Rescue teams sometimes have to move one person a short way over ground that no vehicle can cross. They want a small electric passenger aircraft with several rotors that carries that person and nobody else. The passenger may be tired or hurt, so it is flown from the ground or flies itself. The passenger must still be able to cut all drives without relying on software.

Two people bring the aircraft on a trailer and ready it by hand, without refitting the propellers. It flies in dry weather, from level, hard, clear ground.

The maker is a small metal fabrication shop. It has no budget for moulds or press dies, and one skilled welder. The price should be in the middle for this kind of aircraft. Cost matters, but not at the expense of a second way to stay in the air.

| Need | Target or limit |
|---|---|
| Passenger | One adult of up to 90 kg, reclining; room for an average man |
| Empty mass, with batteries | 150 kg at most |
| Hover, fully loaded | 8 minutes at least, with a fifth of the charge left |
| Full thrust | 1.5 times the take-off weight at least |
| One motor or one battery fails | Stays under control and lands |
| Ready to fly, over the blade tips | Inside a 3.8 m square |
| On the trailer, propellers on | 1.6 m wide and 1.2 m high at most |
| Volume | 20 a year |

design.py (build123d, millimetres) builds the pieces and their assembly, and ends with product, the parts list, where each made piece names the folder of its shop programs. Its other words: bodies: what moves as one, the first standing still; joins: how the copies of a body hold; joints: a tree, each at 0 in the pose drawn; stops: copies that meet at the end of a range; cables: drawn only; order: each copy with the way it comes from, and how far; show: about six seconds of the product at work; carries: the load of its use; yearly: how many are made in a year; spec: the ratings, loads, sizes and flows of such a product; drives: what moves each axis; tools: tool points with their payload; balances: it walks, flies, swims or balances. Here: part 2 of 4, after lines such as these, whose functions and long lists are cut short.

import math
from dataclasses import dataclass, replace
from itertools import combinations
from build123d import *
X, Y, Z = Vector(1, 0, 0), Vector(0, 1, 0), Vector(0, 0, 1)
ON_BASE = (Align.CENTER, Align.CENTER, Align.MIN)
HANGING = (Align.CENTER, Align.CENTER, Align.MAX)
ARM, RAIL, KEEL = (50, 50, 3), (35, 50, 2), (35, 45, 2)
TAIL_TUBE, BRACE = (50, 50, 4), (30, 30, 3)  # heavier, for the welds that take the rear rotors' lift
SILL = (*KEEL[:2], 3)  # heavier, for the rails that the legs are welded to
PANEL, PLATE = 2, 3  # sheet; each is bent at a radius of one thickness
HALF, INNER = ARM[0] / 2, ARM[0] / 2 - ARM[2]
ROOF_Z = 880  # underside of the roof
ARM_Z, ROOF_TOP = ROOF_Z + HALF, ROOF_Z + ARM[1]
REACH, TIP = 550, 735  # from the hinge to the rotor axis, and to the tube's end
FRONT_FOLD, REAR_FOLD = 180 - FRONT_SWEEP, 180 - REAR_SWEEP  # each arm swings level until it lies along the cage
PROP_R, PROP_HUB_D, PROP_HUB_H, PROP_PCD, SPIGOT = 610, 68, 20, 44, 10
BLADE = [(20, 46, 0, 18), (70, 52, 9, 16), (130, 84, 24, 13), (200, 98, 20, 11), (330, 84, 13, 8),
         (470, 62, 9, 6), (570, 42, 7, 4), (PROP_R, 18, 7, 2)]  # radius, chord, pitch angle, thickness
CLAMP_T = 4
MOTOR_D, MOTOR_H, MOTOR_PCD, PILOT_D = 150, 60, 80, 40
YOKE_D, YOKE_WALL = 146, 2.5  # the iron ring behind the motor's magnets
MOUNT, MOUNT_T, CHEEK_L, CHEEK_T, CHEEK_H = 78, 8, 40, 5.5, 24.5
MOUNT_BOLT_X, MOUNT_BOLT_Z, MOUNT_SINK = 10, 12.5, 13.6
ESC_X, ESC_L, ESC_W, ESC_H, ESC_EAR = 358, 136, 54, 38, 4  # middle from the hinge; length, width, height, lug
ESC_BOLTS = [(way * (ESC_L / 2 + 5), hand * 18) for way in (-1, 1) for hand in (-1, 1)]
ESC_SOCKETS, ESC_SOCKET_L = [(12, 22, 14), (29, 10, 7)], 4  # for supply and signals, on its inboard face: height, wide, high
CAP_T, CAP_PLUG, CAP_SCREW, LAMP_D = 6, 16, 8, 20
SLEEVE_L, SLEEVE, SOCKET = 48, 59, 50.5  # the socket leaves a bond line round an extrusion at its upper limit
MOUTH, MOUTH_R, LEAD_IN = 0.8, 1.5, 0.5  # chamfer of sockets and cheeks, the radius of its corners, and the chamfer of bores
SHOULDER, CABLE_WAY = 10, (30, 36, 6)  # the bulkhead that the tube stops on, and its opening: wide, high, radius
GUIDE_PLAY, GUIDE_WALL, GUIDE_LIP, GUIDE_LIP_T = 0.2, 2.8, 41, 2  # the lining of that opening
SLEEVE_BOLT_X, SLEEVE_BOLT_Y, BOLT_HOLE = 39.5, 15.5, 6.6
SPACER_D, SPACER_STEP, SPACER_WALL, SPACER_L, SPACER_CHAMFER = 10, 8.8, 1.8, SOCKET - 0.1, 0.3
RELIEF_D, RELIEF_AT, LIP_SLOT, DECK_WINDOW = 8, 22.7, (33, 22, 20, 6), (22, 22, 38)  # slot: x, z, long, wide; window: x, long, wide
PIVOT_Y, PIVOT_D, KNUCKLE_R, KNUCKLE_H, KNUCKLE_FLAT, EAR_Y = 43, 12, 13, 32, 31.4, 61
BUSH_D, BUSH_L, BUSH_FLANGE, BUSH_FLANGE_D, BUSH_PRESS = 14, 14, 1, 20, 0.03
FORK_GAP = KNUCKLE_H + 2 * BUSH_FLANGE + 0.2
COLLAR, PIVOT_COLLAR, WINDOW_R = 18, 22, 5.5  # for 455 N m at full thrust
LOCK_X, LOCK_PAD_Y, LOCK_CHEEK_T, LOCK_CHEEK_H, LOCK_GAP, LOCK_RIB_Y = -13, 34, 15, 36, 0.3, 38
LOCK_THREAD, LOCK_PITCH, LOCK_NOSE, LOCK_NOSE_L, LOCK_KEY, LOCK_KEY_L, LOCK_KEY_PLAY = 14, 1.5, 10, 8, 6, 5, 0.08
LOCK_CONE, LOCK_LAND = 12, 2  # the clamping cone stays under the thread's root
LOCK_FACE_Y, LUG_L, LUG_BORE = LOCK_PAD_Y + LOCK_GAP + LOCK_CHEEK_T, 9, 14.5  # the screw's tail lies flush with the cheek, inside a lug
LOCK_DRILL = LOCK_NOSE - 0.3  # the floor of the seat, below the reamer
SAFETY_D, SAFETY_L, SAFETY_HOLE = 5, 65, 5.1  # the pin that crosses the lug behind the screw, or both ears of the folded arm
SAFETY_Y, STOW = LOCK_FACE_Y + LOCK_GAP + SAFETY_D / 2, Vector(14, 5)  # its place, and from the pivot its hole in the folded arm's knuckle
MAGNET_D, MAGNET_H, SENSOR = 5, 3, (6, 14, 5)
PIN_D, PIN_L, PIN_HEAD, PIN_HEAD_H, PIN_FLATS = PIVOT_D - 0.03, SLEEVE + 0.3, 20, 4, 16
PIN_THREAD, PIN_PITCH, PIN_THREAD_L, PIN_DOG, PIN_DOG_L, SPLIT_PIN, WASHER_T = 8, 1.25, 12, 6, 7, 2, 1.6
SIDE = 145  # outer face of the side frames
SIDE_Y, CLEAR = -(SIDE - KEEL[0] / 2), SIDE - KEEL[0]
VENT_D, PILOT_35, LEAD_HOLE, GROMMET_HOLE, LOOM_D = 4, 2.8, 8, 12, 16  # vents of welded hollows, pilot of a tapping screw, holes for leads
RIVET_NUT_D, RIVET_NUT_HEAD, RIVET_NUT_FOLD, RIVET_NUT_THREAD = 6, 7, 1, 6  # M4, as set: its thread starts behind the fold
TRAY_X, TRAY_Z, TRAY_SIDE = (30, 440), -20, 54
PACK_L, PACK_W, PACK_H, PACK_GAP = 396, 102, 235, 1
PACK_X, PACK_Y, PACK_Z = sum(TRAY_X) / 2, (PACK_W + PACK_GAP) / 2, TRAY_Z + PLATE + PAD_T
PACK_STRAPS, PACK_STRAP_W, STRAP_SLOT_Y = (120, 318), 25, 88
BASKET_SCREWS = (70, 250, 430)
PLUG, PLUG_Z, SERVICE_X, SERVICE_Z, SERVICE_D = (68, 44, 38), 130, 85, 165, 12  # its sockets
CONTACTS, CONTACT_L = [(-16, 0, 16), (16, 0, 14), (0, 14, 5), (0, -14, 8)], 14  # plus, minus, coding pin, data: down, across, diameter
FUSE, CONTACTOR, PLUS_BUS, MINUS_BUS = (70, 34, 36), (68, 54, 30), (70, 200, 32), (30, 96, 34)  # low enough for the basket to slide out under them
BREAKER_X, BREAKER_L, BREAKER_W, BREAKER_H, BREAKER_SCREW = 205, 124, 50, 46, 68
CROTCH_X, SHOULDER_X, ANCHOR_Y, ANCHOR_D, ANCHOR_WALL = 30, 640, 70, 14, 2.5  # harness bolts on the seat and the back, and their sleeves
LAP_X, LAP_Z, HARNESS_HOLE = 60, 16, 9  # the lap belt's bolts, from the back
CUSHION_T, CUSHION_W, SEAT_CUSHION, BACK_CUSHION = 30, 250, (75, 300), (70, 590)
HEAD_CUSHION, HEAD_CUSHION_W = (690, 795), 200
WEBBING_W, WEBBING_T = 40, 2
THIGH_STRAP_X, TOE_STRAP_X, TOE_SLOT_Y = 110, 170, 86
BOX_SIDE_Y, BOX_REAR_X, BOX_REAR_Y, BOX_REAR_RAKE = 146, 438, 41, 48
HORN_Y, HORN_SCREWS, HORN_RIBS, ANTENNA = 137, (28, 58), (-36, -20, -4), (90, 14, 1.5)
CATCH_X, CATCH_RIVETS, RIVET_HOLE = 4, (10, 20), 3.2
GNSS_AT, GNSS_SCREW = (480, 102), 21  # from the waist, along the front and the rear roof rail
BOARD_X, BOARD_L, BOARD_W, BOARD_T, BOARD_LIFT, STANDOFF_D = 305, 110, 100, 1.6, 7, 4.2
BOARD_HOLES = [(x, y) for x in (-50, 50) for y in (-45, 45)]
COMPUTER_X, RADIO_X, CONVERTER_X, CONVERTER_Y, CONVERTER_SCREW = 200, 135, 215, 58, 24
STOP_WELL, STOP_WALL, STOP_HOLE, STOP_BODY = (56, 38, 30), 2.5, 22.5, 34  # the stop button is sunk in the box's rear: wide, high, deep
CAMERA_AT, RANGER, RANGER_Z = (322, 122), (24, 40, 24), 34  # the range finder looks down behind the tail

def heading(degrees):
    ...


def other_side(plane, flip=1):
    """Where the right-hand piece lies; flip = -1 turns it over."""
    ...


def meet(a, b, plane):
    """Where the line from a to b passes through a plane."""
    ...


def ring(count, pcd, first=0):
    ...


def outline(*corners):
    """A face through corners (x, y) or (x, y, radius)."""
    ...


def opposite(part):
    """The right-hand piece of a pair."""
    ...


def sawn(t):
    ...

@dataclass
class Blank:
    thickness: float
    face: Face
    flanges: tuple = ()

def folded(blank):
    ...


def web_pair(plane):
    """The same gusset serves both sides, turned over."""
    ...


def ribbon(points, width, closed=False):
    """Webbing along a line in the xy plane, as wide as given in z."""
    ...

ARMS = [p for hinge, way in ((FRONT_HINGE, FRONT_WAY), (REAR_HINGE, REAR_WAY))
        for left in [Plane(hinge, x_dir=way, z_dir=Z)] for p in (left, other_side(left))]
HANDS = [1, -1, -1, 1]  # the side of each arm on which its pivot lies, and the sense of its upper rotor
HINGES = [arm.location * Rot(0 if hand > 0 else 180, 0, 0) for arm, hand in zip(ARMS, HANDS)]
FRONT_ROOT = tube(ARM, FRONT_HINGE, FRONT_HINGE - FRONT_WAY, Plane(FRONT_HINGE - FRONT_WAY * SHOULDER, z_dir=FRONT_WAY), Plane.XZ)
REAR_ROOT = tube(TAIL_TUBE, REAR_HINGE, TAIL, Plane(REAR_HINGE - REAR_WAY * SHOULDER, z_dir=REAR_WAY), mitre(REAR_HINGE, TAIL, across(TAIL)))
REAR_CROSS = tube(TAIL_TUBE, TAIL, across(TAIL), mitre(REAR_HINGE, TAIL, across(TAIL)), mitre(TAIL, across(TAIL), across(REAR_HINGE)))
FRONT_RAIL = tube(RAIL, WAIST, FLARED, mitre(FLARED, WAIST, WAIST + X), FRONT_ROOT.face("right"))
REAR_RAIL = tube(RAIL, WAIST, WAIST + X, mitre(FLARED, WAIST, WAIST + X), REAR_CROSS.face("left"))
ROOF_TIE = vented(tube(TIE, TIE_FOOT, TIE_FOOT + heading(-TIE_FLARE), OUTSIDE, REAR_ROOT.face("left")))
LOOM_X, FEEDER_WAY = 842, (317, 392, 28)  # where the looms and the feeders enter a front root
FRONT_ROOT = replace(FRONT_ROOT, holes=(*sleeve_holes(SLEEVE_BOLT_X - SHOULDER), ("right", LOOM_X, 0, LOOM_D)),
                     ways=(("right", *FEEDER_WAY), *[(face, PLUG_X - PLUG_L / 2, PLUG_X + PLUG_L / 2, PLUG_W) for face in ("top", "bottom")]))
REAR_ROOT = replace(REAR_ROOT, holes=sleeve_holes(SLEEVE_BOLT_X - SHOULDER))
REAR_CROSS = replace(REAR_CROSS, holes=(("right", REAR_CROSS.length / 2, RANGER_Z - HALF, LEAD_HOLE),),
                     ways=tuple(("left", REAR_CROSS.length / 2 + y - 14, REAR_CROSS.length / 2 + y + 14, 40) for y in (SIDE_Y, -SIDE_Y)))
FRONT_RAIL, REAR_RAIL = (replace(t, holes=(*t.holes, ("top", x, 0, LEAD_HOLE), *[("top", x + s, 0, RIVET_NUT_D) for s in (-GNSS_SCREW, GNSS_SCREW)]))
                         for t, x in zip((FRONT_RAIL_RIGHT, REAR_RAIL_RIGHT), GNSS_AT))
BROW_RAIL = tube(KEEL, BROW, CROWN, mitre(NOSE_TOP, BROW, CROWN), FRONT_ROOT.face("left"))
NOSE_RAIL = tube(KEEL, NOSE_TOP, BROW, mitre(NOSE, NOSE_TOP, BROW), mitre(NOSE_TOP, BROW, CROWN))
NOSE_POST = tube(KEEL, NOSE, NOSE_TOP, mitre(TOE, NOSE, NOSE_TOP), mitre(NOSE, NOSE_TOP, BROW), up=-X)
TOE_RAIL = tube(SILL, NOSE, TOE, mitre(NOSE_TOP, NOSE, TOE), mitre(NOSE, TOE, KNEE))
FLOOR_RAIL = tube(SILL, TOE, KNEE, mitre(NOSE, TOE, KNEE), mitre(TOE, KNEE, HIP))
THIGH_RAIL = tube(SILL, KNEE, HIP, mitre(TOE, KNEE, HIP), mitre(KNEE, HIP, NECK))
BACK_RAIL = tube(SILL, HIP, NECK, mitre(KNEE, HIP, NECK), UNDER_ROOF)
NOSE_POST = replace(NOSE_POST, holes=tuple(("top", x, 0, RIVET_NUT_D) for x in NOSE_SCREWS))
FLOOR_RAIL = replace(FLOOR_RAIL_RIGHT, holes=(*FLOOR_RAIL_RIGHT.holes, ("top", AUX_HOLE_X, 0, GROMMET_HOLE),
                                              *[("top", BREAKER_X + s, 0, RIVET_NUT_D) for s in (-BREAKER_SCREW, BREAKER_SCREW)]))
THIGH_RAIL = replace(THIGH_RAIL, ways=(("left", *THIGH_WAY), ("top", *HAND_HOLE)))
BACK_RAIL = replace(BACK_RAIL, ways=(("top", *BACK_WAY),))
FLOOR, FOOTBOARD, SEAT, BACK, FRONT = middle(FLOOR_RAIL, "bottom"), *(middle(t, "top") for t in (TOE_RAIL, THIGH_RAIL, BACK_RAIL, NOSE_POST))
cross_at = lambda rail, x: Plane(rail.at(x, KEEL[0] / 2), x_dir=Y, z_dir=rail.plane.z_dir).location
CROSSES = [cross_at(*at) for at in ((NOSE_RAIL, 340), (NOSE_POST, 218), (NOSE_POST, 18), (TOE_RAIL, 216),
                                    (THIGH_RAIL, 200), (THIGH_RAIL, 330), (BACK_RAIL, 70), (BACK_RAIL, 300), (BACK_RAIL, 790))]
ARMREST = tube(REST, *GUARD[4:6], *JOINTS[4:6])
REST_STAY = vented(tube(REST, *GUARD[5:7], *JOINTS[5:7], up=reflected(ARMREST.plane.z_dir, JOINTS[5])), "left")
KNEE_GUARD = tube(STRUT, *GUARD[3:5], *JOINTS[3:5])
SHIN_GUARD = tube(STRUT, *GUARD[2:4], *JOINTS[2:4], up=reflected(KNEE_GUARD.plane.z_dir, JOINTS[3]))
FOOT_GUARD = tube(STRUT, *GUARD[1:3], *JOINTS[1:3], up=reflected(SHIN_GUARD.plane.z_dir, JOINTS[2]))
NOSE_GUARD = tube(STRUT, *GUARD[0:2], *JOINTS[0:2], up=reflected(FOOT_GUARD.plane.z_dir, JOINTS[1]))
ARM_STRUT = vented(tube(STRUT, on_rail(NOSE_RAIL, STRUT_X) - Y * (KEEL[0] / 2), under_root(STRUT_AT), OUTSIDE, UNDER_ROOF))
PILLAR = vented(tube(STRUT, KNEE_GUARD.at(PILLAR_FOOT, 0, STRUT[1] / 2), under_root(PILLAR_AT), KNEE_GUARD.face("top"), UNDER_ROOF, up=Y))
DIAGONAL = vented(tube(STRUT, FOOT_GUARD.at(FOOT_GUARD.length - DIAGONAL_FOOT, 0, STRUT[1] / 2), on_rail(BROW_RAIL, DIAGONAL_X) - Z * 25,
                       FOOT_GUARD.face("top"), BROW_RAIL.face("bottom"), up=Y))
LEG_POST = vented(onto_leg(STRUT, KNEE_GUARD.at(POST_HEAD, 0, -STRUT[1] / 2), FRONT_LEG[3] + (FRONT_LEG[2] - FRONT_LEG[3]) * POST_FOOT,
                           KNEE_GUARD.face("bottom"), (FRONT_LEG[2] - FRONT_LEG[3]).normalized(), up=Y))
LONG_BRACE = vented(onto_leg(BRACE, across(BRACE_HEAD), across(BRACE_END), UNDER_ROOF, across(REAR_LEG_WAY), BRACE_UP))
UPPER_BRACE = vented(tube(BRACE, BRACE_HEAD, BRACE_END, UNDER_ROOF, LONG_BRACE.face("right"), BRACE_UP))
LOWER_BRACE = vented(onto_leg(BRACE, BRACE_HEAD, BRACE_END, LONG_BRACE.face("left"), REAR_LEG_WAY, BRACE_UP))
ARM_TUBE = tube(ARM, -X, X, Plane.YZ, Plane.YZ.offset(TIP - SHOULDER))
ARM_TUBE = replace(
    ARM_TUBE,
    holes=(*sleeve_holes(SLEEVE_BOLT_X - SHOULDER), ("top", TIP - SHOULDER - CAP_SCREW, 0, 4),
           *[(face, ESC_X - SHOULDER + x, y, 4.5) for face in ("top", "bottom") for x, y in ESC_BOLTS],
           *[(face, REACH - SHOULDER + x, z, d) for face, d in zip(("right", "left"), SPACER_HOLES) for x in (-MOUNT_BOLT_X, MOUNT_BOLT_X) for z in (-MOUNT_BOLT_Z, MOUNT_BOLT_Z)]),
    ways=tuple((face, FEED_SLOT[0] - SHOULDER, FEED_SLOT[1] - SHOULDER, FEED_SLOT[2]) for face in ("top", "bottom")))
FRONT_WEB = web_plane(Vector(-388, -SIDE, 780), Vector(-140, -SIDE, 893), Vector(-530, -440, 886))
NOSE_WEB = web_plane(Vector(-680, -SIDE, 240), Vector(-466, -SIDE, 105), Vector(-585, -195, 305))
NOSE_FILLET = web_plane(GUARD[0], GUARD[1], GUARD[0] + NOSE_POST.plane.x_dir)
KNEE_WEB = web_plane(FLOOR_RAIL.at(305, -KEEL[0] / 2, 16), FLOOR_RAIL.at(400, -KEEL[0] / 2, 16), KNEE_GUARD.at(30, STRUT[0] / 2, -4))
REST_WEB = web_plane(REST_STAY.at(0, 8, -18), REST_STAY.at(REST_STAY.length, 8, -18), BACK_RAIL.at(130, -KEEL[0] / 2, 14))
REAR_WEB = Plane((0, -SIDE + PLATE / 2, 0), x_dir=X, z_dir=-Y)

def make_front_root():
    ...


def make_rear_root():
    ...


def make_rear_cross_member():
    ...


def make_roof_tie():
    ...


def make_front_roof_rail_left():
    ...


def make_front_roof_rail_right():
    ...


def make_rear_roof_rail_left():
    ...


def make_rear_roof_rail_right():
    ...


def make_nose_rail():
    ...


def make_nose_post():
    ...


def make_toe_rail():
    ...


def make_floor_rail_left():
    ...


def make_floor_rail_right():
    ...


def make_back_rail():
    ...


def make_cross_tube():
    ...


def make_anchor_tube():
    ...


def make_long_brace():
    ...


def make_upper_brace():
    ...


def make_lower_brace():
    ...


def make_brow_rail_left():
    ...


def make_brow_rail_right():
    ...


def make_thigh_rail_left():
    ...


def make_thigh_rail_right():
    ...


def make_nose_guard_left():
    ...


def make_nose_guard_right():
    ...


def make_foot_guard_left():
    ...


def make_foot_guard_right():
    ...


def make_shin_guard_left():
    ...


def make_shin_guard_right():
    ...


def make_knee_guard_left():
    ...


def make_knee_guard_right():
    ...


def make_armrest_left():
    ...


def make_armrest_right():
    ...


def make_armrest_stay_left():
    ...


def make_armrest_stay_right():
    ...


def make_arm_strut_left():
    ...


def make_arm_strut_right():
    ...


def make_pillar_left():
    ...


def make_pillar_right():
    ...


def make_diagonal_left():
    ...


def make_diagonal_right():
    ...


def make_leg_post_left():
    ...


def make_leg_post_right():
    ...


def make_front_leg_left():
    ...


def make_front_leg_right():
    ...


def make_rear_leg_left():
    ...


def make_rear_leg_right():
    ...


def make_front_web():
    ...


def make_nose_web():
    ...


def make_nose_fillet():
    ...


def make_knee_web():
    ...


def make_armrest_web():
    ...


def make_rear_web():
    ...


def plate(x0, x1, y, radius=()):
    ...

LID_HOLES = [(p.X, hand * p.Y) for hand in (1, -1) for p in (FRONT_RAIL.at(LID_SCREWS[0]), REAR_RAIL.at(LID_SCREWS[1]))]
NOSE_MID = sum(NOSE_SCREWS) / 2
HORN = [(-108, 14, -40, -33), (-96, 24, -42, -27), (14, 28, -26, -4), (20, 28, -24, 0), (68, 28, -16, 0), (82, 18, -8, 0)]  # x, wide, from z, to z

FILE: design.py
HORN_TIP, HORN_ROOT = (Vector(x, 0, z) for x, _, _, z in HORN[1:3])
HORN_BACK = Plane((HORN_TIP + HORN_ROOT) / 2, x_dir=HORN_ROOT - HORN_TIP, z_dir=(HORN_ROOT - HORN_TIP).cross(Y))


def make_antenna_horn():
    """Holds a strip antenna clear of the metal."""
    with BuildPart() as part:
        for x, wide, z0, z1 in HORN:
            with BuildSketch(Plane.YZ.offset(x)):
                Polygon((-wide / 2 + 4, z0), (wide / 2 - 4, z0), (wide / 2, z0 + 4), (wide / 2, z1), (-wide / 2, z1), (-wide / 2, z0 + 4), align=None)
        loft(ruled=True)
        with Locations(HORN_BACK), Locations(*[(x - HORN_BACK.origin.X, 0, -4) for x in HORN_RIBS]):
            Box(5, HORN[2][1] + 1.5, 9, align=HANGING)
        with Locations(*[Pos(x, 0, -8) for x in HORN_SCREWS]):
            Cylinder(4, 30, align=HANGING, mode=Mode.SUBTRACT)
            Hole(2)
        with Locations(HORN_BACK):
            Box(ANTENNA[0] + 1, ANTENNA[1] + 1, 2 * ANTENNA[2], mode=Mode.SUBTRACT)
    return part.part


# ================================================================ folding arm
def make_arm_tube():
    return sawn(ARM_TUBE)


def sleeve(way, lock_collar):
    """What both halves of the hinge share: a skeleton round the tube, which stops on a bulkhead. way: -1 inboard, 1 outboard."""
    with BuildPart() as part:
        with Locations((way * SLEEVE_L / 2, 0, 0)):
            Box(SLEEVE_L, SLEEVE, SLEEVE)
        with BuildSketch(Plane.YZ.offset(way * SHOULDER)):
            Rectangle(SOCKET, SOCKET)
            with GridLocations(2 * RELIEF_AT, 2 * RELIEF_AT, 2, 2):  # corner reliefs
                Circle(RELIEF_D / 2)
        extrude(amount=way * SLEEVE_L, mode=Mode.SUBTRACT)
        for flare in (0, MOUTH):
            with BuildSketch(Plane.YZ.offset(way * (SLEEVE_L - MOUTH + flare))):
                RectangleRounded(SOCKET + 2 * flare, SOCKET + 2 * flare, MOUTH_R + flare)
        loft(ruled=True, mode=Mode.SUBTRACT)
        with BuildSketch(Plane.YZ):
            RectangleRounded(*CABLE_WAY)
        extrude(amount=way * SLEEVE_L, mode=Mode.SUBTRACT)
        for hand, collar in ((1, PIVOT_COLLAR), (-1, lock_collar)):
            with BuildSketch(Plane.XZ):
                with Locations((way * (collar + 30), 0)):
                    RectangleRounded(60, FORK_GAP, WINDOW_R)
                with Locations(*[(way * LIP_SLOT[0], z) for z in (-LIP_SLOT[1], LIP_SLOT[1])]):
                    SlotOverall(*LIP_SLOT[2:])
            extrude(amount=-hand * SLEEVE, mode=Mode.SUBTRACT)
        with BuildSketch():
            with Locations((way * DECK_WINDOW[0], 0)):
                RectangleRounded(*DECK_WINDOW[1:], WINDOW_R)
            with Locations(*[(way * SLEEVE_BOLT_X, y) for y in (-SLEEVE_BOLT_Y, SLEEVE_BOLT_Y)]):
                Circle(BOLT_HOLE / 2)
        extrude(amount=SLEEVE, both=True, mode=Mode.SUBTRACT)
    return part.part


def stow_hole(fold):
    """Where the hole in the knuckle comes to lie when the arm is folded."""
    return Vector(0, PIVOT_Y) + STOW.rotate(Axis.Z, fold)


def root_sleeve(fold):
    """The fixed half: a fork whose nose stops the folded arm, and the seat of the lock screw."""
    pivot, along = Vector(0, PIVOT_Y), heading(fold)
    heel = pivot + heading(fold - 90) * (PIVOT_Y - SLEEVE / 2)
    nose, blend = heel + along * ((EAR_Y - heel.Y) / along.Y), pivot + heading(fold - 108) * KNUCKLE_R
    with BuildPart() as part:
        add(sleeve(-1, -2 * LOCK_X))
        with BuildSketch(Plane.XY.offset(FORK_GAP / 2), Plane.XY.offset(-SLEEVE / 2)):
            with Locations(pivot):
                Circle(KNUCKLE_R)
            with Locations((0, KNUCKLE_FLAT)):
                Rectangle(30, 10, align=(Align.CENTER, Align.MAX), mode=Mode.SUBTRACT)
            add(outline((0, SLEEVE / 2), *[(p.X, p.Y) for p in (pivot, blend, heel, nose)], (-PIVOT_COLLAR, EAR_Y, 16), (-PIVOT_COLLAR, SLEEVE / 2)))
            with Locations(stow_hole(fold)):
                Circle(SAFETY_HOLE / 2, mode=Mode.SUBTRACT)
        extrude(amount=(SLEEVE - FORK_GAP) / 2)
        with Locations(*[Plane(pivot, z_dir=way).offset(SLEEVE / 2) for way in (Z, -Z)]):
            CounterSinkHole(PIVOT_D / 2, PIVOT_D / 2 + LEAD_IN, depth=SLEEVE / 2, counter_sink_angle=90)
        with BuildSketch(Plane.XZ.offset(SLEEVE / 2)):
            with Locations((LOCK_X, 0)):
                RectangleRounded(-2 * LOCK_X, FORK_GAP, 4)
        extrude(amount=LOCK_PAD_Y - SLEEVE / 2)
        with Locations(Plane.XZ.offset(LOCK_PAD_Y) * Pos(LOCK_X, 0)):
            CounterSinkHole(LOCK_NOSE / 2, LOCK_CONE / 2, depth=LOCK_NOSE_L + 1, counter_sink_angle=90)
            Hole(LOCK_DRILL / 2, depth=LOCK_NOSE_L + 2)
    return part.part


def make_front_root_sleeve():
    return root_sleeve(FRONT_FOLD)


def make_root_sleeve():
    return root_sleeve(REAR_FOLD)


def make_arm_sleeve():
    """The moving half: a bushed knuckle, and a cheek that carries the lock screw and its safety pin."""
    pivot, rise = Vector(0, PIVOT_Y), PIVOT_Y + KNUCKLE_R - SLEEVE / 2
    with BuildPart() as part:
        add(sleeve(1, COLLAR))
        with BuildSketch():
            with Locations(pivot):
                Circle(KNUCKLE_R)
            with Locations((0, KNUCKLE_FLAT)):
                Rectangle(30, 10, align=(Align.CENTER, Align.MAX), mode=Mode.SUBTRACT)
            with Locations((0, SLEEVE / 2)):
                add(outline((0, 0), (PIVOT_COLLAR, 0), (PIVOT_COLLAR, rise, 12), (0, rise)))
            with Locations(stow_hole(0)):
                Circle(SAFETY_HOLE / 2, mode=Mode.SUBTRACT)
        extrude(amount=KNUCKLE_H / 2, both=True)
        with Locations(*[Plane(pivot, z_dir=way).offset(KNUCKLE_H / 2) for way in (Z, -Z)]):
            CounterSinkHole(BUSH_D / 2, BUSH_D / 2 + LEAD_IN, depth=KNUCKLE_H, counter_sink_angle=90)
        for x1, y in ((COLLAR, LOCK_FACE_Y), (0, LOCK_FACE_Y + LUG_L)):  # the cheek, and the lug on it
            with BuildSketch(Plane.XZ.offset(SLEEVE / 2)):
                with Locations((LOCK_X + x1 / 2, 0)):
                    RectangleRounded(x1 - 2 * LOCK_X, LOCK_CHEEK_H, 4)
            extrude(amount=y - SLEEVE / 2)
        with Locations((0, -SLEEVE / 2, 0)):  # a rib ties the cheek to the upper and the lower wall
            Box(COLLAR, LOCK_RIB_Y - SLEEVE / 2, SLEEVE, align=(Align.MIN, Align.MAX, Align.CENTER))
        with Locations((0, -LOCK_PAD_Y - LOCK_GAP, 0)):
            Box(30, LOCK_PAD_Y + LOCK_GAP - SLEEVE / 2, SLEEVE, align=(Align.MAX, Align.MIN, Align.CENTER), mode=Mode.SUBTRACT)
        with Locations(Plane.XZ.offset(LOCK_FACE_Y + LUG_L) * Pos(LOCK_X, 0)):
            CounterSinkHole(LUG_BORE / 2, LUG_BORE / 2 + LEAD_IN, depth=LUG_L, counter_sink_angle=90)
            Hole(LOCK_THREAD / 2, depth=LUG_L + LOCK_CHEEK_T)  # M14 x 1.5
        with Locations((LOCK_X, -SAFETY_Y, 0)):
            Hole(SAFETY_HOLE / 2)
    return part.part


def make_cable_guide():
    """Lines a bulkhead, so that the cables slide over round lips when the arm folds"""
    wide, high, radius = CABLE_WAY[0] - 2 * GUIDE_PLAY, CABLE_WAY[1] - 2 * GUIDE_PLAY, CABLE_WAY[2]
    with BuildPart() as part:
        with BuildSketch():
            RectangleRounded(wide, high, radius)
        extrude(amount=SHOULDER - GUIDE_PLAY)
        with BuildSketch():
            RectangleRounded(wide, GUIDE_LIP, radius)
        extrude(amount=-GUIDE_LIP_T)
        with BuildSketch():
            RectangleRounded(wide - 2 * GUIDE_WALL, high - 2 * GUIDE_WALL, radius - GUIDE_WALL)
        extrude(amount=SHOULDER, both=True, mode=Mode.SUBTRACT)
        ends = part.faces().sort_by(Axis.Z)
        fillet([edge for face in (ends[0], ends[-1]) for edge in face.inner_wires()[0].edges()], 2)
    return part.part


def turned(profile):
    """A round piece from its half section (radius, z)."""
    with BuildPart() as part:
        with BuildSketch(Plane.XZ):
            Polygon(*profile, align=None)
        revolve(axis=Axis.Z)
    return part.part


PIN_NUT_END, PIN_NECKS, NECK_R = PIN_L + PIN_THREAD_L, (3.1, 5.4), 0.5  # radii of the two reliefs, and of their roots
PIN_END, SPLIT_PIN_Z = PIN_NUT_END + PIN_DOG_L, PIN_NUT_END + SPLIT_PIN
PIN_PROFILE = [(0, PIN_END), (PIN_DOG / 2 - LEAD_IN, PIN_END), (PIN_DOG / 2, PIN_END - LEAD_IN), (PIN_DOG / 2, PIN_NUT_END), (PIN_THREAD / 2, PIN_NUT_END - 1),
               (PIN_THREAD / 2, PIN_L + 2.5), (PIN_NECKS[0], PIN_L + 2.5), (PIN_NECKS[0], PIN_L), (PIN_D / 2 - LEAD_IN, PIN_L), (PIN_D / 2, PIN_L - LEAD_IN),
               (PIN_D / 2, 2), (PIN_NECKS[1], 2), (PIN_NECKS[1], 0), (PIN_HEAD / 2, 0), (PIN_HEAD / 2, -PIN_HEAD_H), (0, -PIN_HEAD_H)]


def make_pivot_pin():
    """From tempered bar, its shank hardened and ground. It hangs on its head. The M8 nut seats on its shoulder and doesn't pinch the fork,
    and a split pin through its point keeps the nut"""
    with BuildPart() as part:
        add(turned(PIN_PROFILE))
        fillet([edge for edge in part.edges().filter_by(GeomType.CIRCLE) if round(edge.radius, 2) in PIN_NECKS], NECK_R)
        with Locations(*[(0, hand * (PIN_FLATS / 2 + 2), 0) for hand in (-1, 1)]):
            Box(PIN_HEAD, 4, PIN_HEAD_H, align=HANGING, mode=Mode.SUBTRACT)
        with Locations(Plane.XZ * Pos(0, SPLIT_PIN_Z)):
            Hole(SPLIT_PIN / 2)
    return part.part


LOCK_SEAT, NOSE_R = LOCK_CHEEK_T + LOCK_GAP, (LOCK_NOSE - 0.06) / 2
LOCK_END, LOCK_KEY_HOLE, MAGNET_HOLE = LOCK_SEAT + LOCK_NOSE_L, LOCK_KEY_L + 2, MAGNET_D + 0.1
LOCK_PROFILE = [(0, LOCK_END), (3.9, LOCK_END), (NOSE_R, LOCK_END - 1.5), (NOSE_R, LOCK_SEAT + LOCK_CONE / 2 - NOSE_R), (LOCK_CONE / 2, LOCK_SEAT),
                (LOCK_CONE / 2, LOCK_SEAT - LOCK_LAND), (LOCK_THREAD / 2, LOCK_SEAT - LOCK_LAND - 1), (LOCK_THREAD / 2, 1), (LOCK_THREAD / 2 - 1, 0), (0, 0)]


def make_lock_screw():
    """From tempered bar. Its tip draws the joint shut, its nose bears in shear and its plain cone clamps in the seat at 10 N m. Only then does
    the safety pin go in behind its tail. It stays in the cheek when the arm is folded. The magnet in its tip shows the sensor how far in it is."""
    with BuildPart() as part:
        add(turned(LOCK_PROFILE))
        Cylinder(LOCK_KEY / 2, LOCK_KEY_HOLE, align=ON_BASE, mode=Mode.SUBTRACT)
        with BuildSketch():
            RegularPolygon((LOCK_KEY + LOCK_KEY_PLAY) / 2, 6, major_radius=False)
        extrude(amount=LOCK_KEY_L, mode=Mode.SUBTRACT)
        with Locations((0, 0, LOCK_END)):
            Hole(MAGNET_HOLE / 2, depth=MAGNET_H)
    return part.part


def round_tube(d, wall, length):
    with BuildPart() as part:
        with BuildSketch():
            Circle(d / 2)
            Circle(d / 2 - wall, mode=Mode.SUBTRACT)
        extrude(amount=length / 2, both=True)
    return part.part


def spacer_profile(wall):
    """The half section of a spacer for a tube of this wall; its step is at the lower end."""
    r, step, bore, end, edge = SPACER_D / 2, SPACER_STEP / 2, SPACER_D / 2 - SPACER_WALL, SPACER_L / 2, SPACER_CHAMFER
    return [(bore, -end), (step - edge, -end), (step, edge - end), (step, wall - HALF), (r, wall - HALF), (r, end - edge), (r - edge, end), (bore, end)]


def make_crush_spacer():
    """Bonded through both walls of a tube round each bolt, so that the bolt clamps solid metal. Its step stops on the far wall"""
    return turned(spacer_profile(ARM[2]))


def make_rear_crush_spacer():
    return turned(spacer_profile(TAIL_TUBE[2]))


def make_anchor_sleeve():
    """Welded through an anchor tube round each harness bolt"""
    return round_tube(ANCHOR_D, ANCHOR_WALL, KEEL[1])


MOTOR_SCREWS = ring(4, MOTOR_PCD, 45)


def make_motor_mount():
    """A saddle on the tube (z = 0). The motor is screwed to it first, then bolts pass through both cheeks."""
    with BuildPart() as part:
        with BuildSketch():
            RectangleRounded(MOUNT, MOUNT, 10)
            Circle(PILOT_D / 2, mode=Mode.SUBTRACT)
        extrude(amount=MOUNT_T)
        with BuildSketch():
            with Locations(*[(0, hand * (SOCKET + CHEEK_T) / 2) for hand in (-1, 1)]):
                RectangleRounded(CHEEK_L, CHEEK_T, 2)
        extrude(amount=-CHEEK_H)
        chamfer(part.edges().group_by(Axis.Z)[0], MOUTH)
        with Locations(*[Pos(x, y) * Rot(180, 0, 0) for x, y in MOTOR_SCREWS]):
            CounterSinkHole(BOLT_HOLE / 2, MOUNT_SINK / 2, depth=MOUNT_T, counter_sink_angle=90)
        with Locations(*[Plane.XZ * Pos(x, MOUNT_BOLT_Z - HALF) for x in (-MOUNT_BOLT_X, MOUNT_BOLT_X)]):
            Hole(BOLT_HOLE / 2)
    return part.part


PROP_BOLTS = ring(4, PROP_PCD, 45)


def prop_clamp_blank():
    with BuildSketch() as sketch:
        Circle(PROP_HUB_D / 2)
        Circle(9, mode=Mode.SUBTRACT)
        with Locations(*PROP_BOLTS):
            Circle(BOLT_HOLE / 2, mode=Mode.SUBTRACT)
        with Locations(*ring(4, PROP_PCD + 2)):
            Circle(5, mode=Mode.SUBTRACT)
    return Blank(CLAMP_T, sketch.face())


def make_propeller_clamp():
    return folded(prop_clamp_blank())


def make_tip_cap():
    with BuildPart() as part:
        with BuildSketch():
            RectangleRounded(ARM[0], ARM[1], 2)
        extrude(amount=CAP_T)
        chamfer(part.edges().group_by(Axis.Z)[-1], 1.5)
        with BuildSketch():
            RectangleRounded(2 * INNER - 0.4, 2 * INNER - 0.4, 3)
        extrude(amount=-CAP_PLUG)
        chamfer(part.edges().group_by(Axis.Z)[0], 1)
        with BuildSketch():
            add(outline((-18, -18, 3), (12, -18, 3), (12, 18, 3), (-18, 18, 3)))
        extrude(amount=-CAP_PLUG, mode=Mode.SUBTRACT)
        Hole(LAMP_D / 2 + 0.1)
        with Locations(Plane.YZ.offset(INNER) * Pos(0, -CAP_SCREW)):
            Hole(PILOT_35 / 2, depth=12)
    return part.part


# ================================================================ bought: motor (inside, propellers, controller
BEARINGS_Z, BEARING_W = (5, 35), 11  # 6202: 15 x 35 x 11


def make_motor_base():
    with BuildPart() as part:
        add(turned([(17.5, -3), (PILOT_D / 2 - 0.05, -3), (PILOT_D / 2 - 0.05, 0), (71, 0), (74, 3), (74, 13), (71.5, 13), (71.5, 4), (23, 4), (23, 46), (17.5, 46),
                    (17.5, BEARINGS_Z[1]), (15.5, BEARINGS_Z[1]), (15.5, BEARINGS_Z[0] + BEARING_W), (17.5, BEARINGS_Z[0] + BEARING_W)]))
        with Locations(*MOTOR_SCREWS):
            Cylinder(6, 12, align=ON_BASE)
            Hole(3)
        with BuildSketch():
            with PolarLocations(61, 12, 15):
                SlotOverall(22, 9, rotation=90)
        extrude(amount=4, mode=Mode.SUBTRACT)
        with Locations((-73, 0, 7)):
            Box(6, 30, 10)  # outlet of the three phase leads
    return part.part


def make_motor_stator():
    with BuildPart() as part:
        with BuildSketch(Plane.XY.offset(19)):
            Circle(49)
            Circle(23, mode=Mode.SUBTRACT)
            with PolarLocations(35, 6):
                Circle(8, mode=Mode.SUBTRACT)
            with PolarLocations(57, 36):
                Rectangle(19.6, 5)
        extrude(amount=24)
        with BuildSketch(Plane.XY.offset(15)):
            with PolarLocations(57, 36):
                Rectangle(15, 8)
        extrude(amount=32)
    return part.part


def make_motor_magnets():
    with BuildPart() as part:
        with BuildSketch(Plane.XY.offset(17)):
            Circle(YOKE_D / 2)
            Circle(YOKE_D / 2 - YOKE_WALL, mode=Mode.SUBTRACT)
            with PolarLocations(69.2, 42):
                Rectangle(3.6, 8)
        extrude(amount=28)
    return part.part


def make_motor_bell():
    with BuildPart() as part:
        add(turned([(YOKE_D / 2, 14), (MOTOR_D / 2, 14), (MOTOR_D / 2, 49), (71, 53), (38, 56), (PROP_HUB_D / 2, MOTOR_H), (7.5, MOTOR_H), (7.5, 48), (32, 48), (36, 51), (YOKE_D / 2, 48.5)]))
        with BuildSketch(Plane.XY.offset(47)):
            with PolarLocations(54, 8):
                SlotOverall(28, 15, rotation=90)
        extrude(amount=10, mode=Mode.SUBTRACT)
        with Locations(*PROP_BOLTS):
            Hole(3)
    return part.part


def make_motor_shaft():
    top = MOTOR_H + 12
    return turned([(0, 0), (10.5, 0), (10.5, BEARINGS_Z[0]), (7.5, BEARINGS_Z[0]), (7.5, 46), (10.5, 46), (10.5, 48), (7.5, 48), (7.5, MOTOR_H),
                   (SPIGOT / 2 - 0.02, MOTOR_H), (SPIGOT / 2 - 0.02, top - 1), (SPIGOT / 2 - 1, top), (0, top)])


def make_bearing_outer():
    return turned([(10.8, 0), (17.5, 0), (17.5, BEARING_W), (10.8, BEARING_W)])


def make_bearing_inner():
    return turned([(7.5, 0), (10.7, 0), (10.7, BEARING_W), (7.5, BEARING_W)])


def aerofoil(radius, chord, pitch, thickness):
    """A blade's section, cambered except at the hub; the leading edge lies toward +y."""
    camber = 0.04 * chord * (pitch > 0)
    at = lambda s, side: (chord * (0.45 - s), 4 * camber * s * (1 - s) + side * thickness * 1.3 * math.sqrt(s) * (1 - s) + side * 0.4 * s)
    points = [at(s, 1) for s in (1, 0.75, 0.5, 0.25, 0.08)] + [at(0, 0)] + [at(s, -1) for s in (0.08, 0.25, 0.5, 0.75, 1)]
    skin = Edge.make_spline([Vector(p) for p in points], parameters=list(range(len(points))))
    return Plane.YZ.offset(radius) * Rot(0, 0, pitch) * Wire([skin, Edge.make_line(points[-1], points[0])])

def make_propeller_ccw():
    blade = Solid.make_loft([aerofoil(*row) for row in BLADE])
    with BuildPart() as part:
        with PolarLocations(0, 2):
            add(blade)
        Cylinder(PROP_HUB_D / 2, PROP_HUB_H)
        Hole(SPIGOT / 2)
        with Locations(*PROP_BOLTS):
            Hole(3.2)
    return part.part


def make_propeller_cw():
    return opposite(make_propeller_ccw())


def make_speed_controller():
    with BuildPart() as part:
        with BuildSketch(Plane.YZ):
            add(outline((-ESC_W / 2, 0), (ESC_W / 2, 0), (ESC_W / 2, ESC_H, 4), (-ESC_W / 2, ESC_H, 4)))
        extrude(amount=ESC_L / 2, both=True)
        with Locations(*[(ESC_L / 2 - 9 - 12 * k, 0, ESC_H) for k in range(7)]):
            Box(5, ESC_W, 7, align=HANGING, mode=Mode.SUBTRACT)
        with Locations(*ESC_BOLTS):
            Box(10, 10, ESC_EAR, align=ON_BASE)
            Hole(2.25)
        for z, wide, high in ESC_SOCKETS:
            with Locations((-ESC_L / 2, 0, z)):
                Box(2 * ESC_SOCKET_L, wide, high)
    return part.part


def make_tip_light():
    return turned([(0, -16), (LAMP_D / 2, -16), (LAMP_D / 2, 0), (14, 0), (14, 3), (12, 7), (7, 10), (0, 11)])


def make_pivot_bush():
    bore, r = PIVOT_D / 2 + 0.02, (BUSH_D + BUSH_PRESS) / 2
    return turned([(bore + LEAD_IN, BUSH_FLANGE), (BUSH_FLANGE_D / 2, BUSH_FLANGE), (BUSH_FLANGE_D / 2, 0), (r, 0), (r, 0.3 - BUSH_L), (r - 0.3, -BUSH_L),
                   (bore + 0.3, -BUSH_L), (bore, 0.3 - BUSH_L), (bore, BUSH_FLANGE - LEAD_IN)])


def make_safety_pin():
    """The sprung ball near its tip, which keeps it in, is left out"""
    r = SAFETY_D / 2 - 0.03
    return turned([(0, -SAFETY_L), (r - 0.8, -SAFETY_L), (r, 0.8 - SAFETY_L), (r, 0), (4.5, 0), (4.5, 2), (3, 4), (3, 9), (4.5, 11), (4.5, 13), (0, 13)])


def make_split_pin():
    """As fitted along z, with its legs spread."""
    r, half = SPLIT_PIN / 2 - 0.1, PIN_DOG / 2
    with BuildPart() as part:
        Cylinder(r, PIN_DOG + 2 * r)
        with Locations((0, 0, half + SPLIT_PIN)):
            Cylinder(SPLIT_PIN, 2 * r, rotation=(0, 90, 0))
            Cylinder(r, 2 * r, rotation=(0, 90, 0), mode=Mode.SUBTRACT)
        with Locations((0, 0, -half)):
            Box(4 * SPLIT_PIN, 2 * r, r, align=HANGING)
    return part.part


def block(length, width, height, radius=3, tapped=(), d=5, depth=12):
    """A plain case that stands on z = 0, with tapped holes in its underside."""
    with BuildPart() as part:
        with BuildSketch():
            RectangleRounded(length, width, radius)
        extrude(amount=height)
        if tapped:
            with Locations(*tapped):
                Cylinder(d / 2, depth, align=ON_BASE, mode=Mode.SUBTRACT)
    return part.part


def make_lock_sensor():
    return block(*SENSOR, 1)


def make_lock_magnet():
    return turned([(0, 0), (MAGNET_D / 2, 0), (MAGNET_D / 2, MAGNET_H), (0, MAGNET_H)])


def round_grommet(hole, wall):
    """For a drilled hole, whose wall lies from z = 0 down."""
    bore, rim = hole / 2 - 1.5, hole / 2 + 2
    return turned([(bore, 1), (rim, 1), (rim, 0), (hole / 2, 0), (hole / 2, -wall), (rim, -wall), (rim, -wall - 1), (bore, -wall - 1)])


def grommet(length, width, wall, lining=1.5):
    """Rubber edging for a cable way, whose wall lies from z = 0 down."""
    with BuildPart() as part:
        for grow, z, high in ((4, 0, 1), (0, -wall, wall), (4, -wall - 1, 1)):
            with BuildSketch(Plane.XY.offset(z)):
                RectangleRounded(length + grow, width + grow, 6 + grow / 2)
                if lining:
                    RectangleRounded(length - 2 * lining, width - 2 * lining, 6 - lining, mode=Mode.SUBTRACT)
            extrude(amount=high)
    return part.part


# ================================================================ bought: supply and avionics
def make_battery_pack():
    """Sealed, with its monitor inside. The main socket is on the rear face and a service socket on each side; the burst vent faces forward,
    away from the occupant. The top has a sunk bar handle."""
    with BuildPart() as part:
        Box(PACK_L, PACK_W, PACK_H, align=ON_BASE)
        fillet(part.edges().filter_by(Axis.Z), 6)
        chamfer(part.edges().group_by(Axis.Z)[-1], 3)
        with Locations((0, 0, PACK_H)):
            Box(110, 72, 44, align=HANGING, mode=Mode.SUBTRACT)
        with Locations((0, 0, PACK_H - 10)):
            Cylinder(8, 114, rotation=(0, 90, 0))
        with Locations(Plane((-PACK_L / 2, 0, PACK_H / 2), z_dir=-X)):
            Hole(20, depth=3)
        for down, y, d in CONTACTS:
            with Locations(Plane.YZ.offset(PACK_L / 2) * Pos(y, PLUG_Z - PACK_Z - down)):
                Hole(d / 2, depth=CONTACT_L + 1)
        with Locations(*[Plane((SERVICE_X - PACK_X, hand * PACK_W / 2, SERVICE_Z - PACK_Z), z_dir=Y * hand) for hand in (-1, 1)]):
            Hole(SERVICE_D / 2, depth=CONTACT_L + 1)
    return part.part


def plug(body, contacts):
    """Its sprung contacts grip in the socket."""
    with BuildPart() as part:
        add(body)
        for x, y, d in contacts:
            with Locations((x, y)):
                Cylinder(d / 2, CONTACT_L, align=HANGING)
        chamfer(part.edges().group_by(Axis.Z)[0], 1)
    return part.part


def make_pack_plug():
    """Unequal contacts and a coding pin let it in one way only."""
    return plug(block(*PLUG, 5), CONTACTS)


def make_service_plug():
    return plug(block(34, 22, 16, 4), [(0, 0, SERVICE_D)])


def make_pack_strap():
    """Round the packs and the tray, drawn tight by its ratchet."""
    y, low, top = PACK_Y + PACK_W / 2 + WEBBING_T / 2, TRAY_Z - WEBBING_T / 2, PACK_Z + PACK_H + WEBBING_T / 2
    with BuildPart() as part:
        right = [(STRAP_SLOT_Y, low), (STRAP_SLOT_Y, PACK_Z - WEBBING_T / 2), (y, PACK_Z - WEBBING_T / 2), (y, top)]
        add(ribbon([*right, *[(-v, z) for v, z in right[::-1]]], PACK_STRAP_W, closed=True))
        with Locations((50, top, 0)):
            Box(80, 22, PACK_STRAP_W + 10, align=(Align.CENTER, Align.MIN, Align.CENTER))
    return part.part


def make_fuse():
    return block(*FUSE, tapped=[(-26, 0), (26, 0)])


def make_contactor():
    with BuildPart() as part:
        add(block(*CONTACTOR, 6, tapped=[(-24, 0), (24, 0)]))
        with Locations((0, 0, CONTACTOR[2])):
            Cylinder(25, 16, align=ON_BASE)
    return part.part


def make_plus_bus():
    return block(*PLUS_BUS, tapped=[(0, -50), (0, 50)])


def make_minus_bus():
    return block(*MINUS_BUS, tapped=[(0, -25), (0, 25)])


def make_breaker():
    """Lies on the left floor rail with its toggle outward."""
    with BuildPart() as part:
        Box(BREAKER_L, BREAKER_W, BREAKER_H, align=ON_BASE)
        chamfer(part.edges().filter_by(Axis.Y), 3)
        with Locations((0, -BREAKER_W / 2, BREAKER_H / 2)):
            Box(64, 8, 30)
        with Locations(*[(x, -BREAKER_W / 2, z) for x in (-50, 50) for z in (12, BREAKER_H - 12)]):
            Cylinder(4.5, 12, rotation=(90, 0, 0), mode=Mode.SUBTRACT)
        with Locations((0, 8, 0)):
            Box(2 * BREAKER_SCREW + 12, 16, 3, align=ON_BASE)
            with GridLocations(2 * BREAKER_SCREW, 1, 2, 1):
                Hole(2.4)
    return part.part


def make_breaker_toggle():
    return block(22, 12, 10, 2)


def make_flight_computer():
    with BuildPart() as part:
        add(block(44, 90, 16))
        with Locations((0, 0, 16)):
            Box(38, 38, 15, align=ON_BASE)
    return part.part


def make_radio():
    return block(56, 70, 18)


def make_antenna():
    return block(*ANTENNA, 1)


def make_converter():
    return block(62, 58, 16, tapped=[(x, 0) for x in (-CONVERTER_SCREW, CONVERTER_SCREW)], d=3, depth=8)


def make_range_finder():
    """Its two lenses face +z."""
    with BuildPart() as part:
        add(block(*RANGER, 2))
        with Locations(*[(0, y, RANGER[2]) for y in (-9, 9)]):
            Cylinder(6, 2, align=ON_BASE)
    return part.part


def make_cabin_camera():
    with BuildPart() as part:
        add(block(40, 24, 15))
        with Locations((0, 0, 15)):
            Cylinder(7, 3, align=ON_BASE)
    return part.part


def make_gnss_receiver():
    with BuildPart() as part:
        with BuildSketch():
            RectangleRounded(2 * GNSS_SCREW + 10, RAIL[0] + 8, 5)
        extrude(amount=3)
        with BuildSketch(Plane.XY.offset(3)):
            RectangleRounded(32, RAIL[0] + 6, 5)
        extrude(amount=8, taper=15)
        with GridLocations(2 * GNSS_SCREW, 1, 2, 1):
            Hole(2.25)
    return part.part


def make_stop_button():
    return turned([(0, -STOP_BODY), (11, -STOP_BODY), (11, 0), (14.5, 0), (14.5, 6), (9, 6), (9, 14), (14.5, 16), (14.5, 21), (10, 25), (0, 26)])


def make_stop_button_nut():
    return bush(22, 29, 5)


def make_lid_catch():
    """A draw latch on the box's side, whose claw reaches over the lid."""
    top = ARM[1] + PANEL
    with BuildPart() as part:
        with BuildSketch(Plane.YZ):
            Polygon((4, 0), (4, 1.5), (30, 1.5), (34, 6), (top + 2, 6), (top + 2, -6), (top, -6), (top, 0), align=None)
        extrude(amount=9, both=True)
        with Locations(*[(0, z, 0) for z in CATCH_RIVETS]):
            Hole(RIVET_HOLE / 2)
        with Locations((0, 40, 3)):
            Box(10, 12, 6, mode=Mode.SUBTRACT)
    return part.part


def make_interlock_board():
    """Two supply channels: it feeds the flight computer, reads the lock sensors, and pulses the contactors shut and open"""
    with BuildPart() as part:
        with BuildSketch():
            Rectangle(BOARD_L, BOARD_W)
            with Locations(*BOARD_HOLES):
                Circle(1.6, mode=Mode.SUBTRACT)
        extrude(amount=BOARD_T)
    return part.part


# ================================================================ bought: seat and straps
def cushion(x0, x1, wide=CUSHION_W):
    with BuildPart() as part:
        with BuildSketch():
            add(plate(x0, x1, wide / 2, (30,)))
        extrude(amount=CUSHION_T)
        fillet(part.edges().group_by(Axis.Z)[-1], 12)
    return part.part


def make_seat_cushion():
    with BuildPart() as part:
        add(cushion(*SEAT_CUSHION))
        with Locations((THIGH_STRAP_X, 0, 0)):
            Box(WEBBING_W + 4, CUSHION_W, WEBBING_T + 1, align=ON_BASE, mode=Mode.SUBTRACT)
    return part.part


def make_back_cushion():
    return cushion(*BACK_CUSHION)


def make_head_cushion():
    return cushion(*HEAD_CUSHION, HEAD_CUSHION_W)


def make_harness():
    """Six-point, buckled and lying on the cushions, drawn from the back. The lap belt is bolted to the side frames"""
    low, high, lug = PANEL + WEBBING_T / 2, PANEL + CUSHION_T + WEBBING_T / 2, SIDE + WEBBING_T / 2
    seat = [BACK.to_local_coords(SEAT.from_local_coords((x, 0, z))) for x, z in ((CROTCH_X - 18, low), (CROTCH_X + 20, low), (SEAT_CUSHION[0] - 2, high), (SEAT_CUSHION[1], high))]
    line = [*[(p.X, p.Z) for p in (*seat[:3], meet(*seat[2:], Plane.XY.offset(high)))], (BACK_CUSHION[1] + 2, high), (SHOULDER_X - 20, low), (SHOULDER_X + 18, low)]
    with BuildPart() as part:
        with Locations(*[Plane.XZ.offset(y) for y in (-ANCHOR_Y, ANCHOR_Y)]):
            add(ribbon(line, WEBBING_W))
        with Locations(Plane.YZ.offset(LAP_X)):
            add(ribbon([(-lug, LAP_Z - 14), (-lug, high), (lug, high), (lug, LAP_Z - 14)], WEBBING_W))
        with Locations((LAP_X + 30, 0, PANEL + CUSHION_T)):
            Cylinder(34, 16, align=ON_BASE)
        with Locations(*[BACK.location.inverse() * bolt for bolt in ANCHOR_BOLTS + LAP_BOLTS]):
            Cylinder(HARNESS_HOLE / 2, 12, mode=Mode.SUBTRACT)
    return part.part


def slack_strap(loop, buckle, tail):
    with BuildPart() as part:
        add(ribbon(loop, WEBBING_W, closed=True))
        add(ribbon([buckle, *tail], WEBBING_W))
        with Locations(buckle):
            Box(22, 16, WEBBING_W + 6)
    return part.part


def make_ankle_strap():
    top = PANEL + WEBBING_T / 2
    return slack_strap([(-TOE_SLOT_Y, top), (TOE_SLOT_Y, top), (TOE_SLOT_Y, -48), (56, -68), (10, -76), (-50, -68), (-TOE_SLOT_Y, -48)], (10, -76), [(16, -104), (6, -140)])


def make_thigh_strap():
    top = PANEL + WEBBING_T / 2
    return slack_strap([(0, top), (138, top), (156, 13), (158, 0), (190, -50), (160, -112), (80, -140), (28, -100), (0, -20)], (80, -140), [(60, -160), (20, -172)])


# ================================================================ standard parts
def screw(d, length, head, high, crown):
    """A shank toward -z under a head whose top narrows to crown."""
    return turned([(0, -length), (d / 2 - d / 10, -length), (d / 2, d / 10 - length), (d / 2, 0), (head / 2, 0), (head / 2, high / 3), (crown / 2, high), (0, high)])


def socketed(body, top, key):
    with BuildPart() as part:
        add(body)
        with BuildSketch(Plane.XY.offset(top)):
            RegularPolygon(key / 2, 6, major_radius=False)
        extrude(amount=-key / 2, mode=Mode.SUBTRACT)
    return part.part


def button_screw(d, length):
    return socketed(screw(d, length, {4: 7.6, 5: 9.5, 6: 10.5, 8: 14}[d], 0.55 * d, 0.9 * d), 0.55 * d, {4: 2.5, 5: 3, 6: 4, 8: 5}[d])


def cap_screw(d, length):
    head = {4: 7, 6: 10}[d]
    return socketed(screw(d, length, head, d, head), d, d - 1)


def countersunk_screw(d, length):
    return socketed(turned([(0, -length), (0.4 * d, -length), (d / 2, d / 10 - length), (d / 2, -0.62 * d), (1.12 * d, 0), (0, 0)]), 0, 4)


def tapping_screw(d, length):
    return turned([(0, -length), (0.1 * d, -length), (d / 2, 0.8 * d - length), (d / 2, 0), (0.95 * d, 0), (0.95 * d, 0.48 * d), (0.6 * d, 0.83 * d), (0, 0.83 * d)])


def lock_nut(d):
    flats, body, high = {4: (7, 3.2, 5), 6: (10, 5.2, 7), 8: (13, 6.8, 9.2)}[d]
    with BuildPart() as part:
        with BuildSketch():
            RegularPolygon(flats / 2, 6, major_radius=False)
        extrude(amount=body)
        with Locations((0, 0, body)):
            Cone(0.47 * flats, 0.4 * flats, high - body, align=ON_BASE)
        Hole(d / 2)
    return part.part


def rivet_nut(wall):
    """As set in a wall that lies from z = 0 down, with its thin head flush. The knurl that keeps it from turning is left out"""
    r, head, bore, fold = RIVET_NUT_D / 2, RIVET_NUT_HEAD / 2, 2.3, -wall - RIVET_NUT_FOLD
    end = fold - RIVET_NUT_THREAD
    return turned([(bore, 0), (head, 0), (r, r - head), (r, -wall), (r + 1, -wall), (r + 1, fold), (r, fold), (r, end), (2, end), (2, fold), (bore, fold)])


def make_rivet_nut():
    return rivet_nut(KEEL[2])


def make_floor_rivet_nut():
    return rivet_nut(SILL[2])


def bush(bore, outside, length):
    return turned([(bore / 2, 0), (outside / 2, 0), (outside / 2, length), (bore / 2, length)])


def make_rivet():
    return turned([(0, 1.8), (1.8, 1.3), (2.65, 0), (1.5, 0), (1.5, -4.5), (2.65, -4.5), (1.8, -5.8), (0, -6.3)])


# ================================================================ assembly
DOWN, LEVEL = Rot(180, 0, 0), Location()
ROOF_UNDER = Pos(0, 0, ROOF_Z - PLATE)
NOSE_FACE = FRONT.location * Pos(NOSE_MID, 0, 0)
CROSSWISE = Rot(90, 0, 0)  # turns z to -y
ARM_PLACES = [arm.location for arm in ARMS]
SLEEVE_BOLTS = [arm * Pos(x, y) for arm in ARM_PLACES for x in (-SLEEVE_BOLT_X, SLEEVE_BOLT_X) for y in (-SLEEVE_BOLT_Y, SLEEVE_BOLT_Y)]
MOUNT_BOLTS = [arm * Pos(REACH + x, 0, z) * CROSSWISE for arm in ARM_PLACES for z in (MOUNT_BOLT_Z, -MOUNT_BOLT_Z) for x in (-MOUNT_BOLT_X, MOUNT_BOLT_X)]
ESC_PLACES = [arm * Pos(ESC_X + x, y) for arm in ARM_PLACES for x, y in ESC_BOLTS]
PIVOTS = [arm * Pos(0, hand * PIVOT_Y) for arm, hand in zip(ARM_PLACES, HANDS)]
PINS = [pivot * DOWN * Pos(0, 0, -SLEEVE / 2) for pivot in PIVOTS]
LOCKS = [hinge * Pos(LOCK_X, -LOCK_FACE_Y) * Rot(-90, 0, 0) for hinge in HINGES]
SAFETY_PINS = [arm * Pos(LOCK_X, -hand * SAFETY_Y, LOCK_CHEEK_H / 2) for arm, hand in zip(ARM_PLACES, HANDS)]
GUIDES = [hinge * Plane(X * (way * SHOULDER), x_dir=Y, z_dir=X * -way).location for way in (-1, 1) for hinge in HINGES]
ROOT_PLACES = [*FRONT_ROOT.pair(-1), *REAR_ROOT.pair(-1)]
ROOT_SPACERS = [root * Pos(SLEEVE_BOLT_X - SHOULDER, y) for root in ROOT_PLACES for y in (-SLEEVE_BOLT_Y, SLEEVE_BOLT_Y)]
ARM_SPACERS = [arm * Pos(SLEEVE_BOLT_X, y) for arm in ARM_PLACES for y in (-SLEEVE_BOLT_Y, SLEEVE_BOLT_Y)]
TIPS = [arm * Plane((TIP, 0, 0), x_dir=Z, z_dir=X).location for arm in ARM_PLACES]
ANCHOR_BOLTS = [frame.location * Pos(x, y) for frame, x in ((SEAT, CROTCH_X), (BACK, SHOULDER_X)) for y in (-ANCHOR_Y, ANCHOR_Y)]
LAP_BOLTS = [BACK.location * Pos(LAP_X, hand * (SIDE + WEBBING_T), LAP_Z) * Rot(-90 * hand, 0, 0) for hand in (-1, 1)]
CATCHES = [Plane((CATCH_X, hand * BOX_SIDE_Y, ROOF_Z), x_dir=X * -hand, z_dir=Y * hand).location for hand in (-1, 1)]
RECEIVERS = [rail.face("top").location * Pos(x, 0) for rail, x in zip((FRONT_RAIL, REAR_RAIL), GNSS_AT)]
HORNS = [ROOF_UNDER * Pos(0, y) for y in (-HORN_Y, HORN_Y)]
BREAKER = FLOOR.location * Pos(BREAKER_X, SIDE_Y - 8, KEEL[1])
ROOTS = [FRONT_ROOT, FRONT_ROOT, REAR_ROOT, REAR_ROOT]
SENSORS = [hinge * Pos(LOCK_X, root.section[2] - HALF) * Rot(-90, 0, 0) for hinge, root in zip(HINGES, ROOTS)]
LOOM_HOLE = FRONT_ROOT.face("right").shift_origin(FRONT_ROOT.at(LOOM_X, -HALF))
FLOOR_SCREWS = [  # the face that each rivet nut is set in, and how thick the piece on it is
    *[(FLOOR.location * Pos(x, y) * DOWN, PANEL) for x in BASKET_SCREWS for y in (SIDE_Y, -SIDE_Y)],
    *[(BREAKER * Pos(x, 8), 3) for x in (-BREAKER_SCREW, BREAKER_SCREW)]]
ROOF_SCREWS = [
    *[(Pos(x, y, ROOF_TOP), PANEL) for x, y in LID_HOLES],
    *[(receiver * Pos(x, 0), 3) for receiver in RECEIVERS for x in (-GNSS_SCREW, GNSS_SCREW)]]
BOARD = Pos(BOARD_X, 0, ROOF_Z + BOARD_LIFT)
STOP = Plane((BOX_REAR_X, 0, ARM_Z), x_dir=Y, z_dir=X).location


def strap_plane(frame, x):
    return Plane(frame.from_local_coords((x, 0, 0)), x_dir=Y, z_dir=frame.x_dir).location


def under_tray(x, y):
    return FLOOR.location * Pos(x, y, TRAY_Z) * DOWN


def mid(way):
    return (way[0] + way[1]) / 2


def edging(t, face, way, lining=1.5):
    """A grommet, or without a lining a plug, for one cable way of a pair of rails."""
    place = t.face(face).shift_origin(t.face(face).from_local_coords((mid(way), 0, 0)))
    return copies(grommet(way[1] - way[0], way[2], t.section[2], lining), [place.location, other_side(place).location])


def left(t):
    return t.plane.location


def right(t):
    return other_side(t.plane).location


def copies(part, places):
    return [place * part for place in places]


if __name__ == "__main__":
    assembly = Compound(children=[
        *copies(make_front_root(), FRONT_ROOT.pair(-1)),  # Front root
        *copies(make_rear_root(), REAR_ROOT.pair(-1)),  # Rear root
        left(REAR_CROSS) * make_rear_cross_member(),  # Rear cross member-1
        *copies(make_roof_tie(), ROOF_TIE.pair(-1)),  # Roof tie
        left(FRONT_RAIL) * make_front_roof_rail_left(),  # Front roof rail left-1
        right(FRONT_RAIL) * make_front_roof_rail_right(),  # Front roof rail right-1
        left(REAR_RAIL) * make_rear_roof_rail_left(),  # Rear roof rail left-1
        right(REAR_RAIL) * make_rear_roof_rail_right(),  # Rear roof rail right-1
        left(BROW_RAIL) * make_brow_rail_left(),  # Brow rail left-1
        right(BROW_RAIL) * make_brow_rail_right(),  # Brow rail right-1
        left(FLOOR_RAIL) * make_floor_rail_left(),  # Floor rail left-1
        right(FLOOR_RAIL) * make_floor_rail_right(),  # Floor rail right-1
        left(THIGH_RAIL) * make_thigh_rail_left(),  # Thigh rail left-1
        right(THIGH_RAIL) * make_thigh_rail_right(),  # Thigh rail right-1
        left(NOSE_GUARD) * make_nose_guard_left(),  # Nose guard left-1
        right(NOSE_GUARD) * make_nose_guard_right(),  # Nose guard right-1
        left(FOOT_GUARD) * make_foot_guard_left(),  # Foot guard left-1
        right(FOOT_GUARD) * make_foot_guard_right(),  # Foot guard right-1
        left(SHIN_GUARD) * make_shin_guard_left(),  # Shin guard left-1
        right(SHIN_GUARD) * make_shin_guard_right(),  # Shin guard right-1
        left(KNEE_GUARD) * make_knee_guard_left(),  # Knee guard left-1
        right(KNEE_GUARD) * make_knee_guard_right(),  # Knee guard right-1
        left(ARMREST) * make_armrest_left(),  # Armrest left-1
        right(ARMREST) * make_armrest_right(),  # Armrest right-1
        left(REST_STAY) * make_armrest_stay_left(),  # Armrest stay left-1
        right(REST_STAY) * make_armrest_stay_right(),  # Armrest stay right-1
        left(ARM_STRUT) * make_arm_strut_left(),  # Arm strut left-1
        right(ARM_STRUT) * make_arm_strut_right(),  # Arm strut right-1
        left(PILLAR) * make_pillar_left(),  # Pillar left-1
        right(PILLAR) * make_pillar_right(),  # Pillar right-1
        left(DIAGONAL) * make_diagonal_left(),  # Diagonal left-1
        right(DIAGONAL) * make_diagonal_right(),  # Diagonal right-1
        left(LEG_POST) * make_leg_post_left(),  # Leg post left-1
        right(LEG_POST) * make_leg_post_right(),  # Leg post right-1
        *copies(make_nose_rail(), NOSE_RAIL.pair()),  # Nose rail
        *copies(make_nose_post(), NOSE_POST.pair()),  # Nose post
        *copies(make_toe_rail(), TOE_RAIL.pair()),  # Toe rail
        *copies(make_back_rail(), BACK_RAIL.pair()),  # Back rail
        *copies(make_cross_tube(), CROSSES),  # Cross tube
        *copies(make_anchor_tube(), [cross_at(THIGH_RAIL, CROTCH_X), cross_at(BACK_RAIL, SHOULDER_X)]),  # Anchor tube
        *copies(make_anchor_sleeve(), [bolt * Pos(0, 0, -KEEL[1] / 2) for bolt in ANCHOR_BOLTS]),  # Anchor sleeve
        left(LONG_BRACE) * make_long_brace(),  # Long brace-1
        left(UPPER_BRACE) * make_upper_brace(),  # Upper brace-1
        left(LOWER_BRACE) * make_lower_brace(),  # Lower brace-1
        make_front_leg_left(),  # Front leg left-1
        make_front_leg_right(),  # Front leg right-1
        make_rear_leg_left(),  # Rear leg left-1
        make_rear_leg_right(),  # Rear leg right-1
        *copies(make_front_web(), web_pair(FRONT_WEB)),  # Front web
        *copies(make_nose_web(), web_pair(NOSE_WEB)),  # Nose web
        *copies(make_nose_fillet(), web_pair(NOSE_FILLET)),  # Nose fillet
        *copies(make_knee_web(), web_pair(KNEE_WEB)),  # Knee web
        *copies(make_armrest_web(), web_pair(REST_WEB)),  # Armrest web
        *copies(make_rear_web(), web_pair(REAR_WEB)),  # Rear web
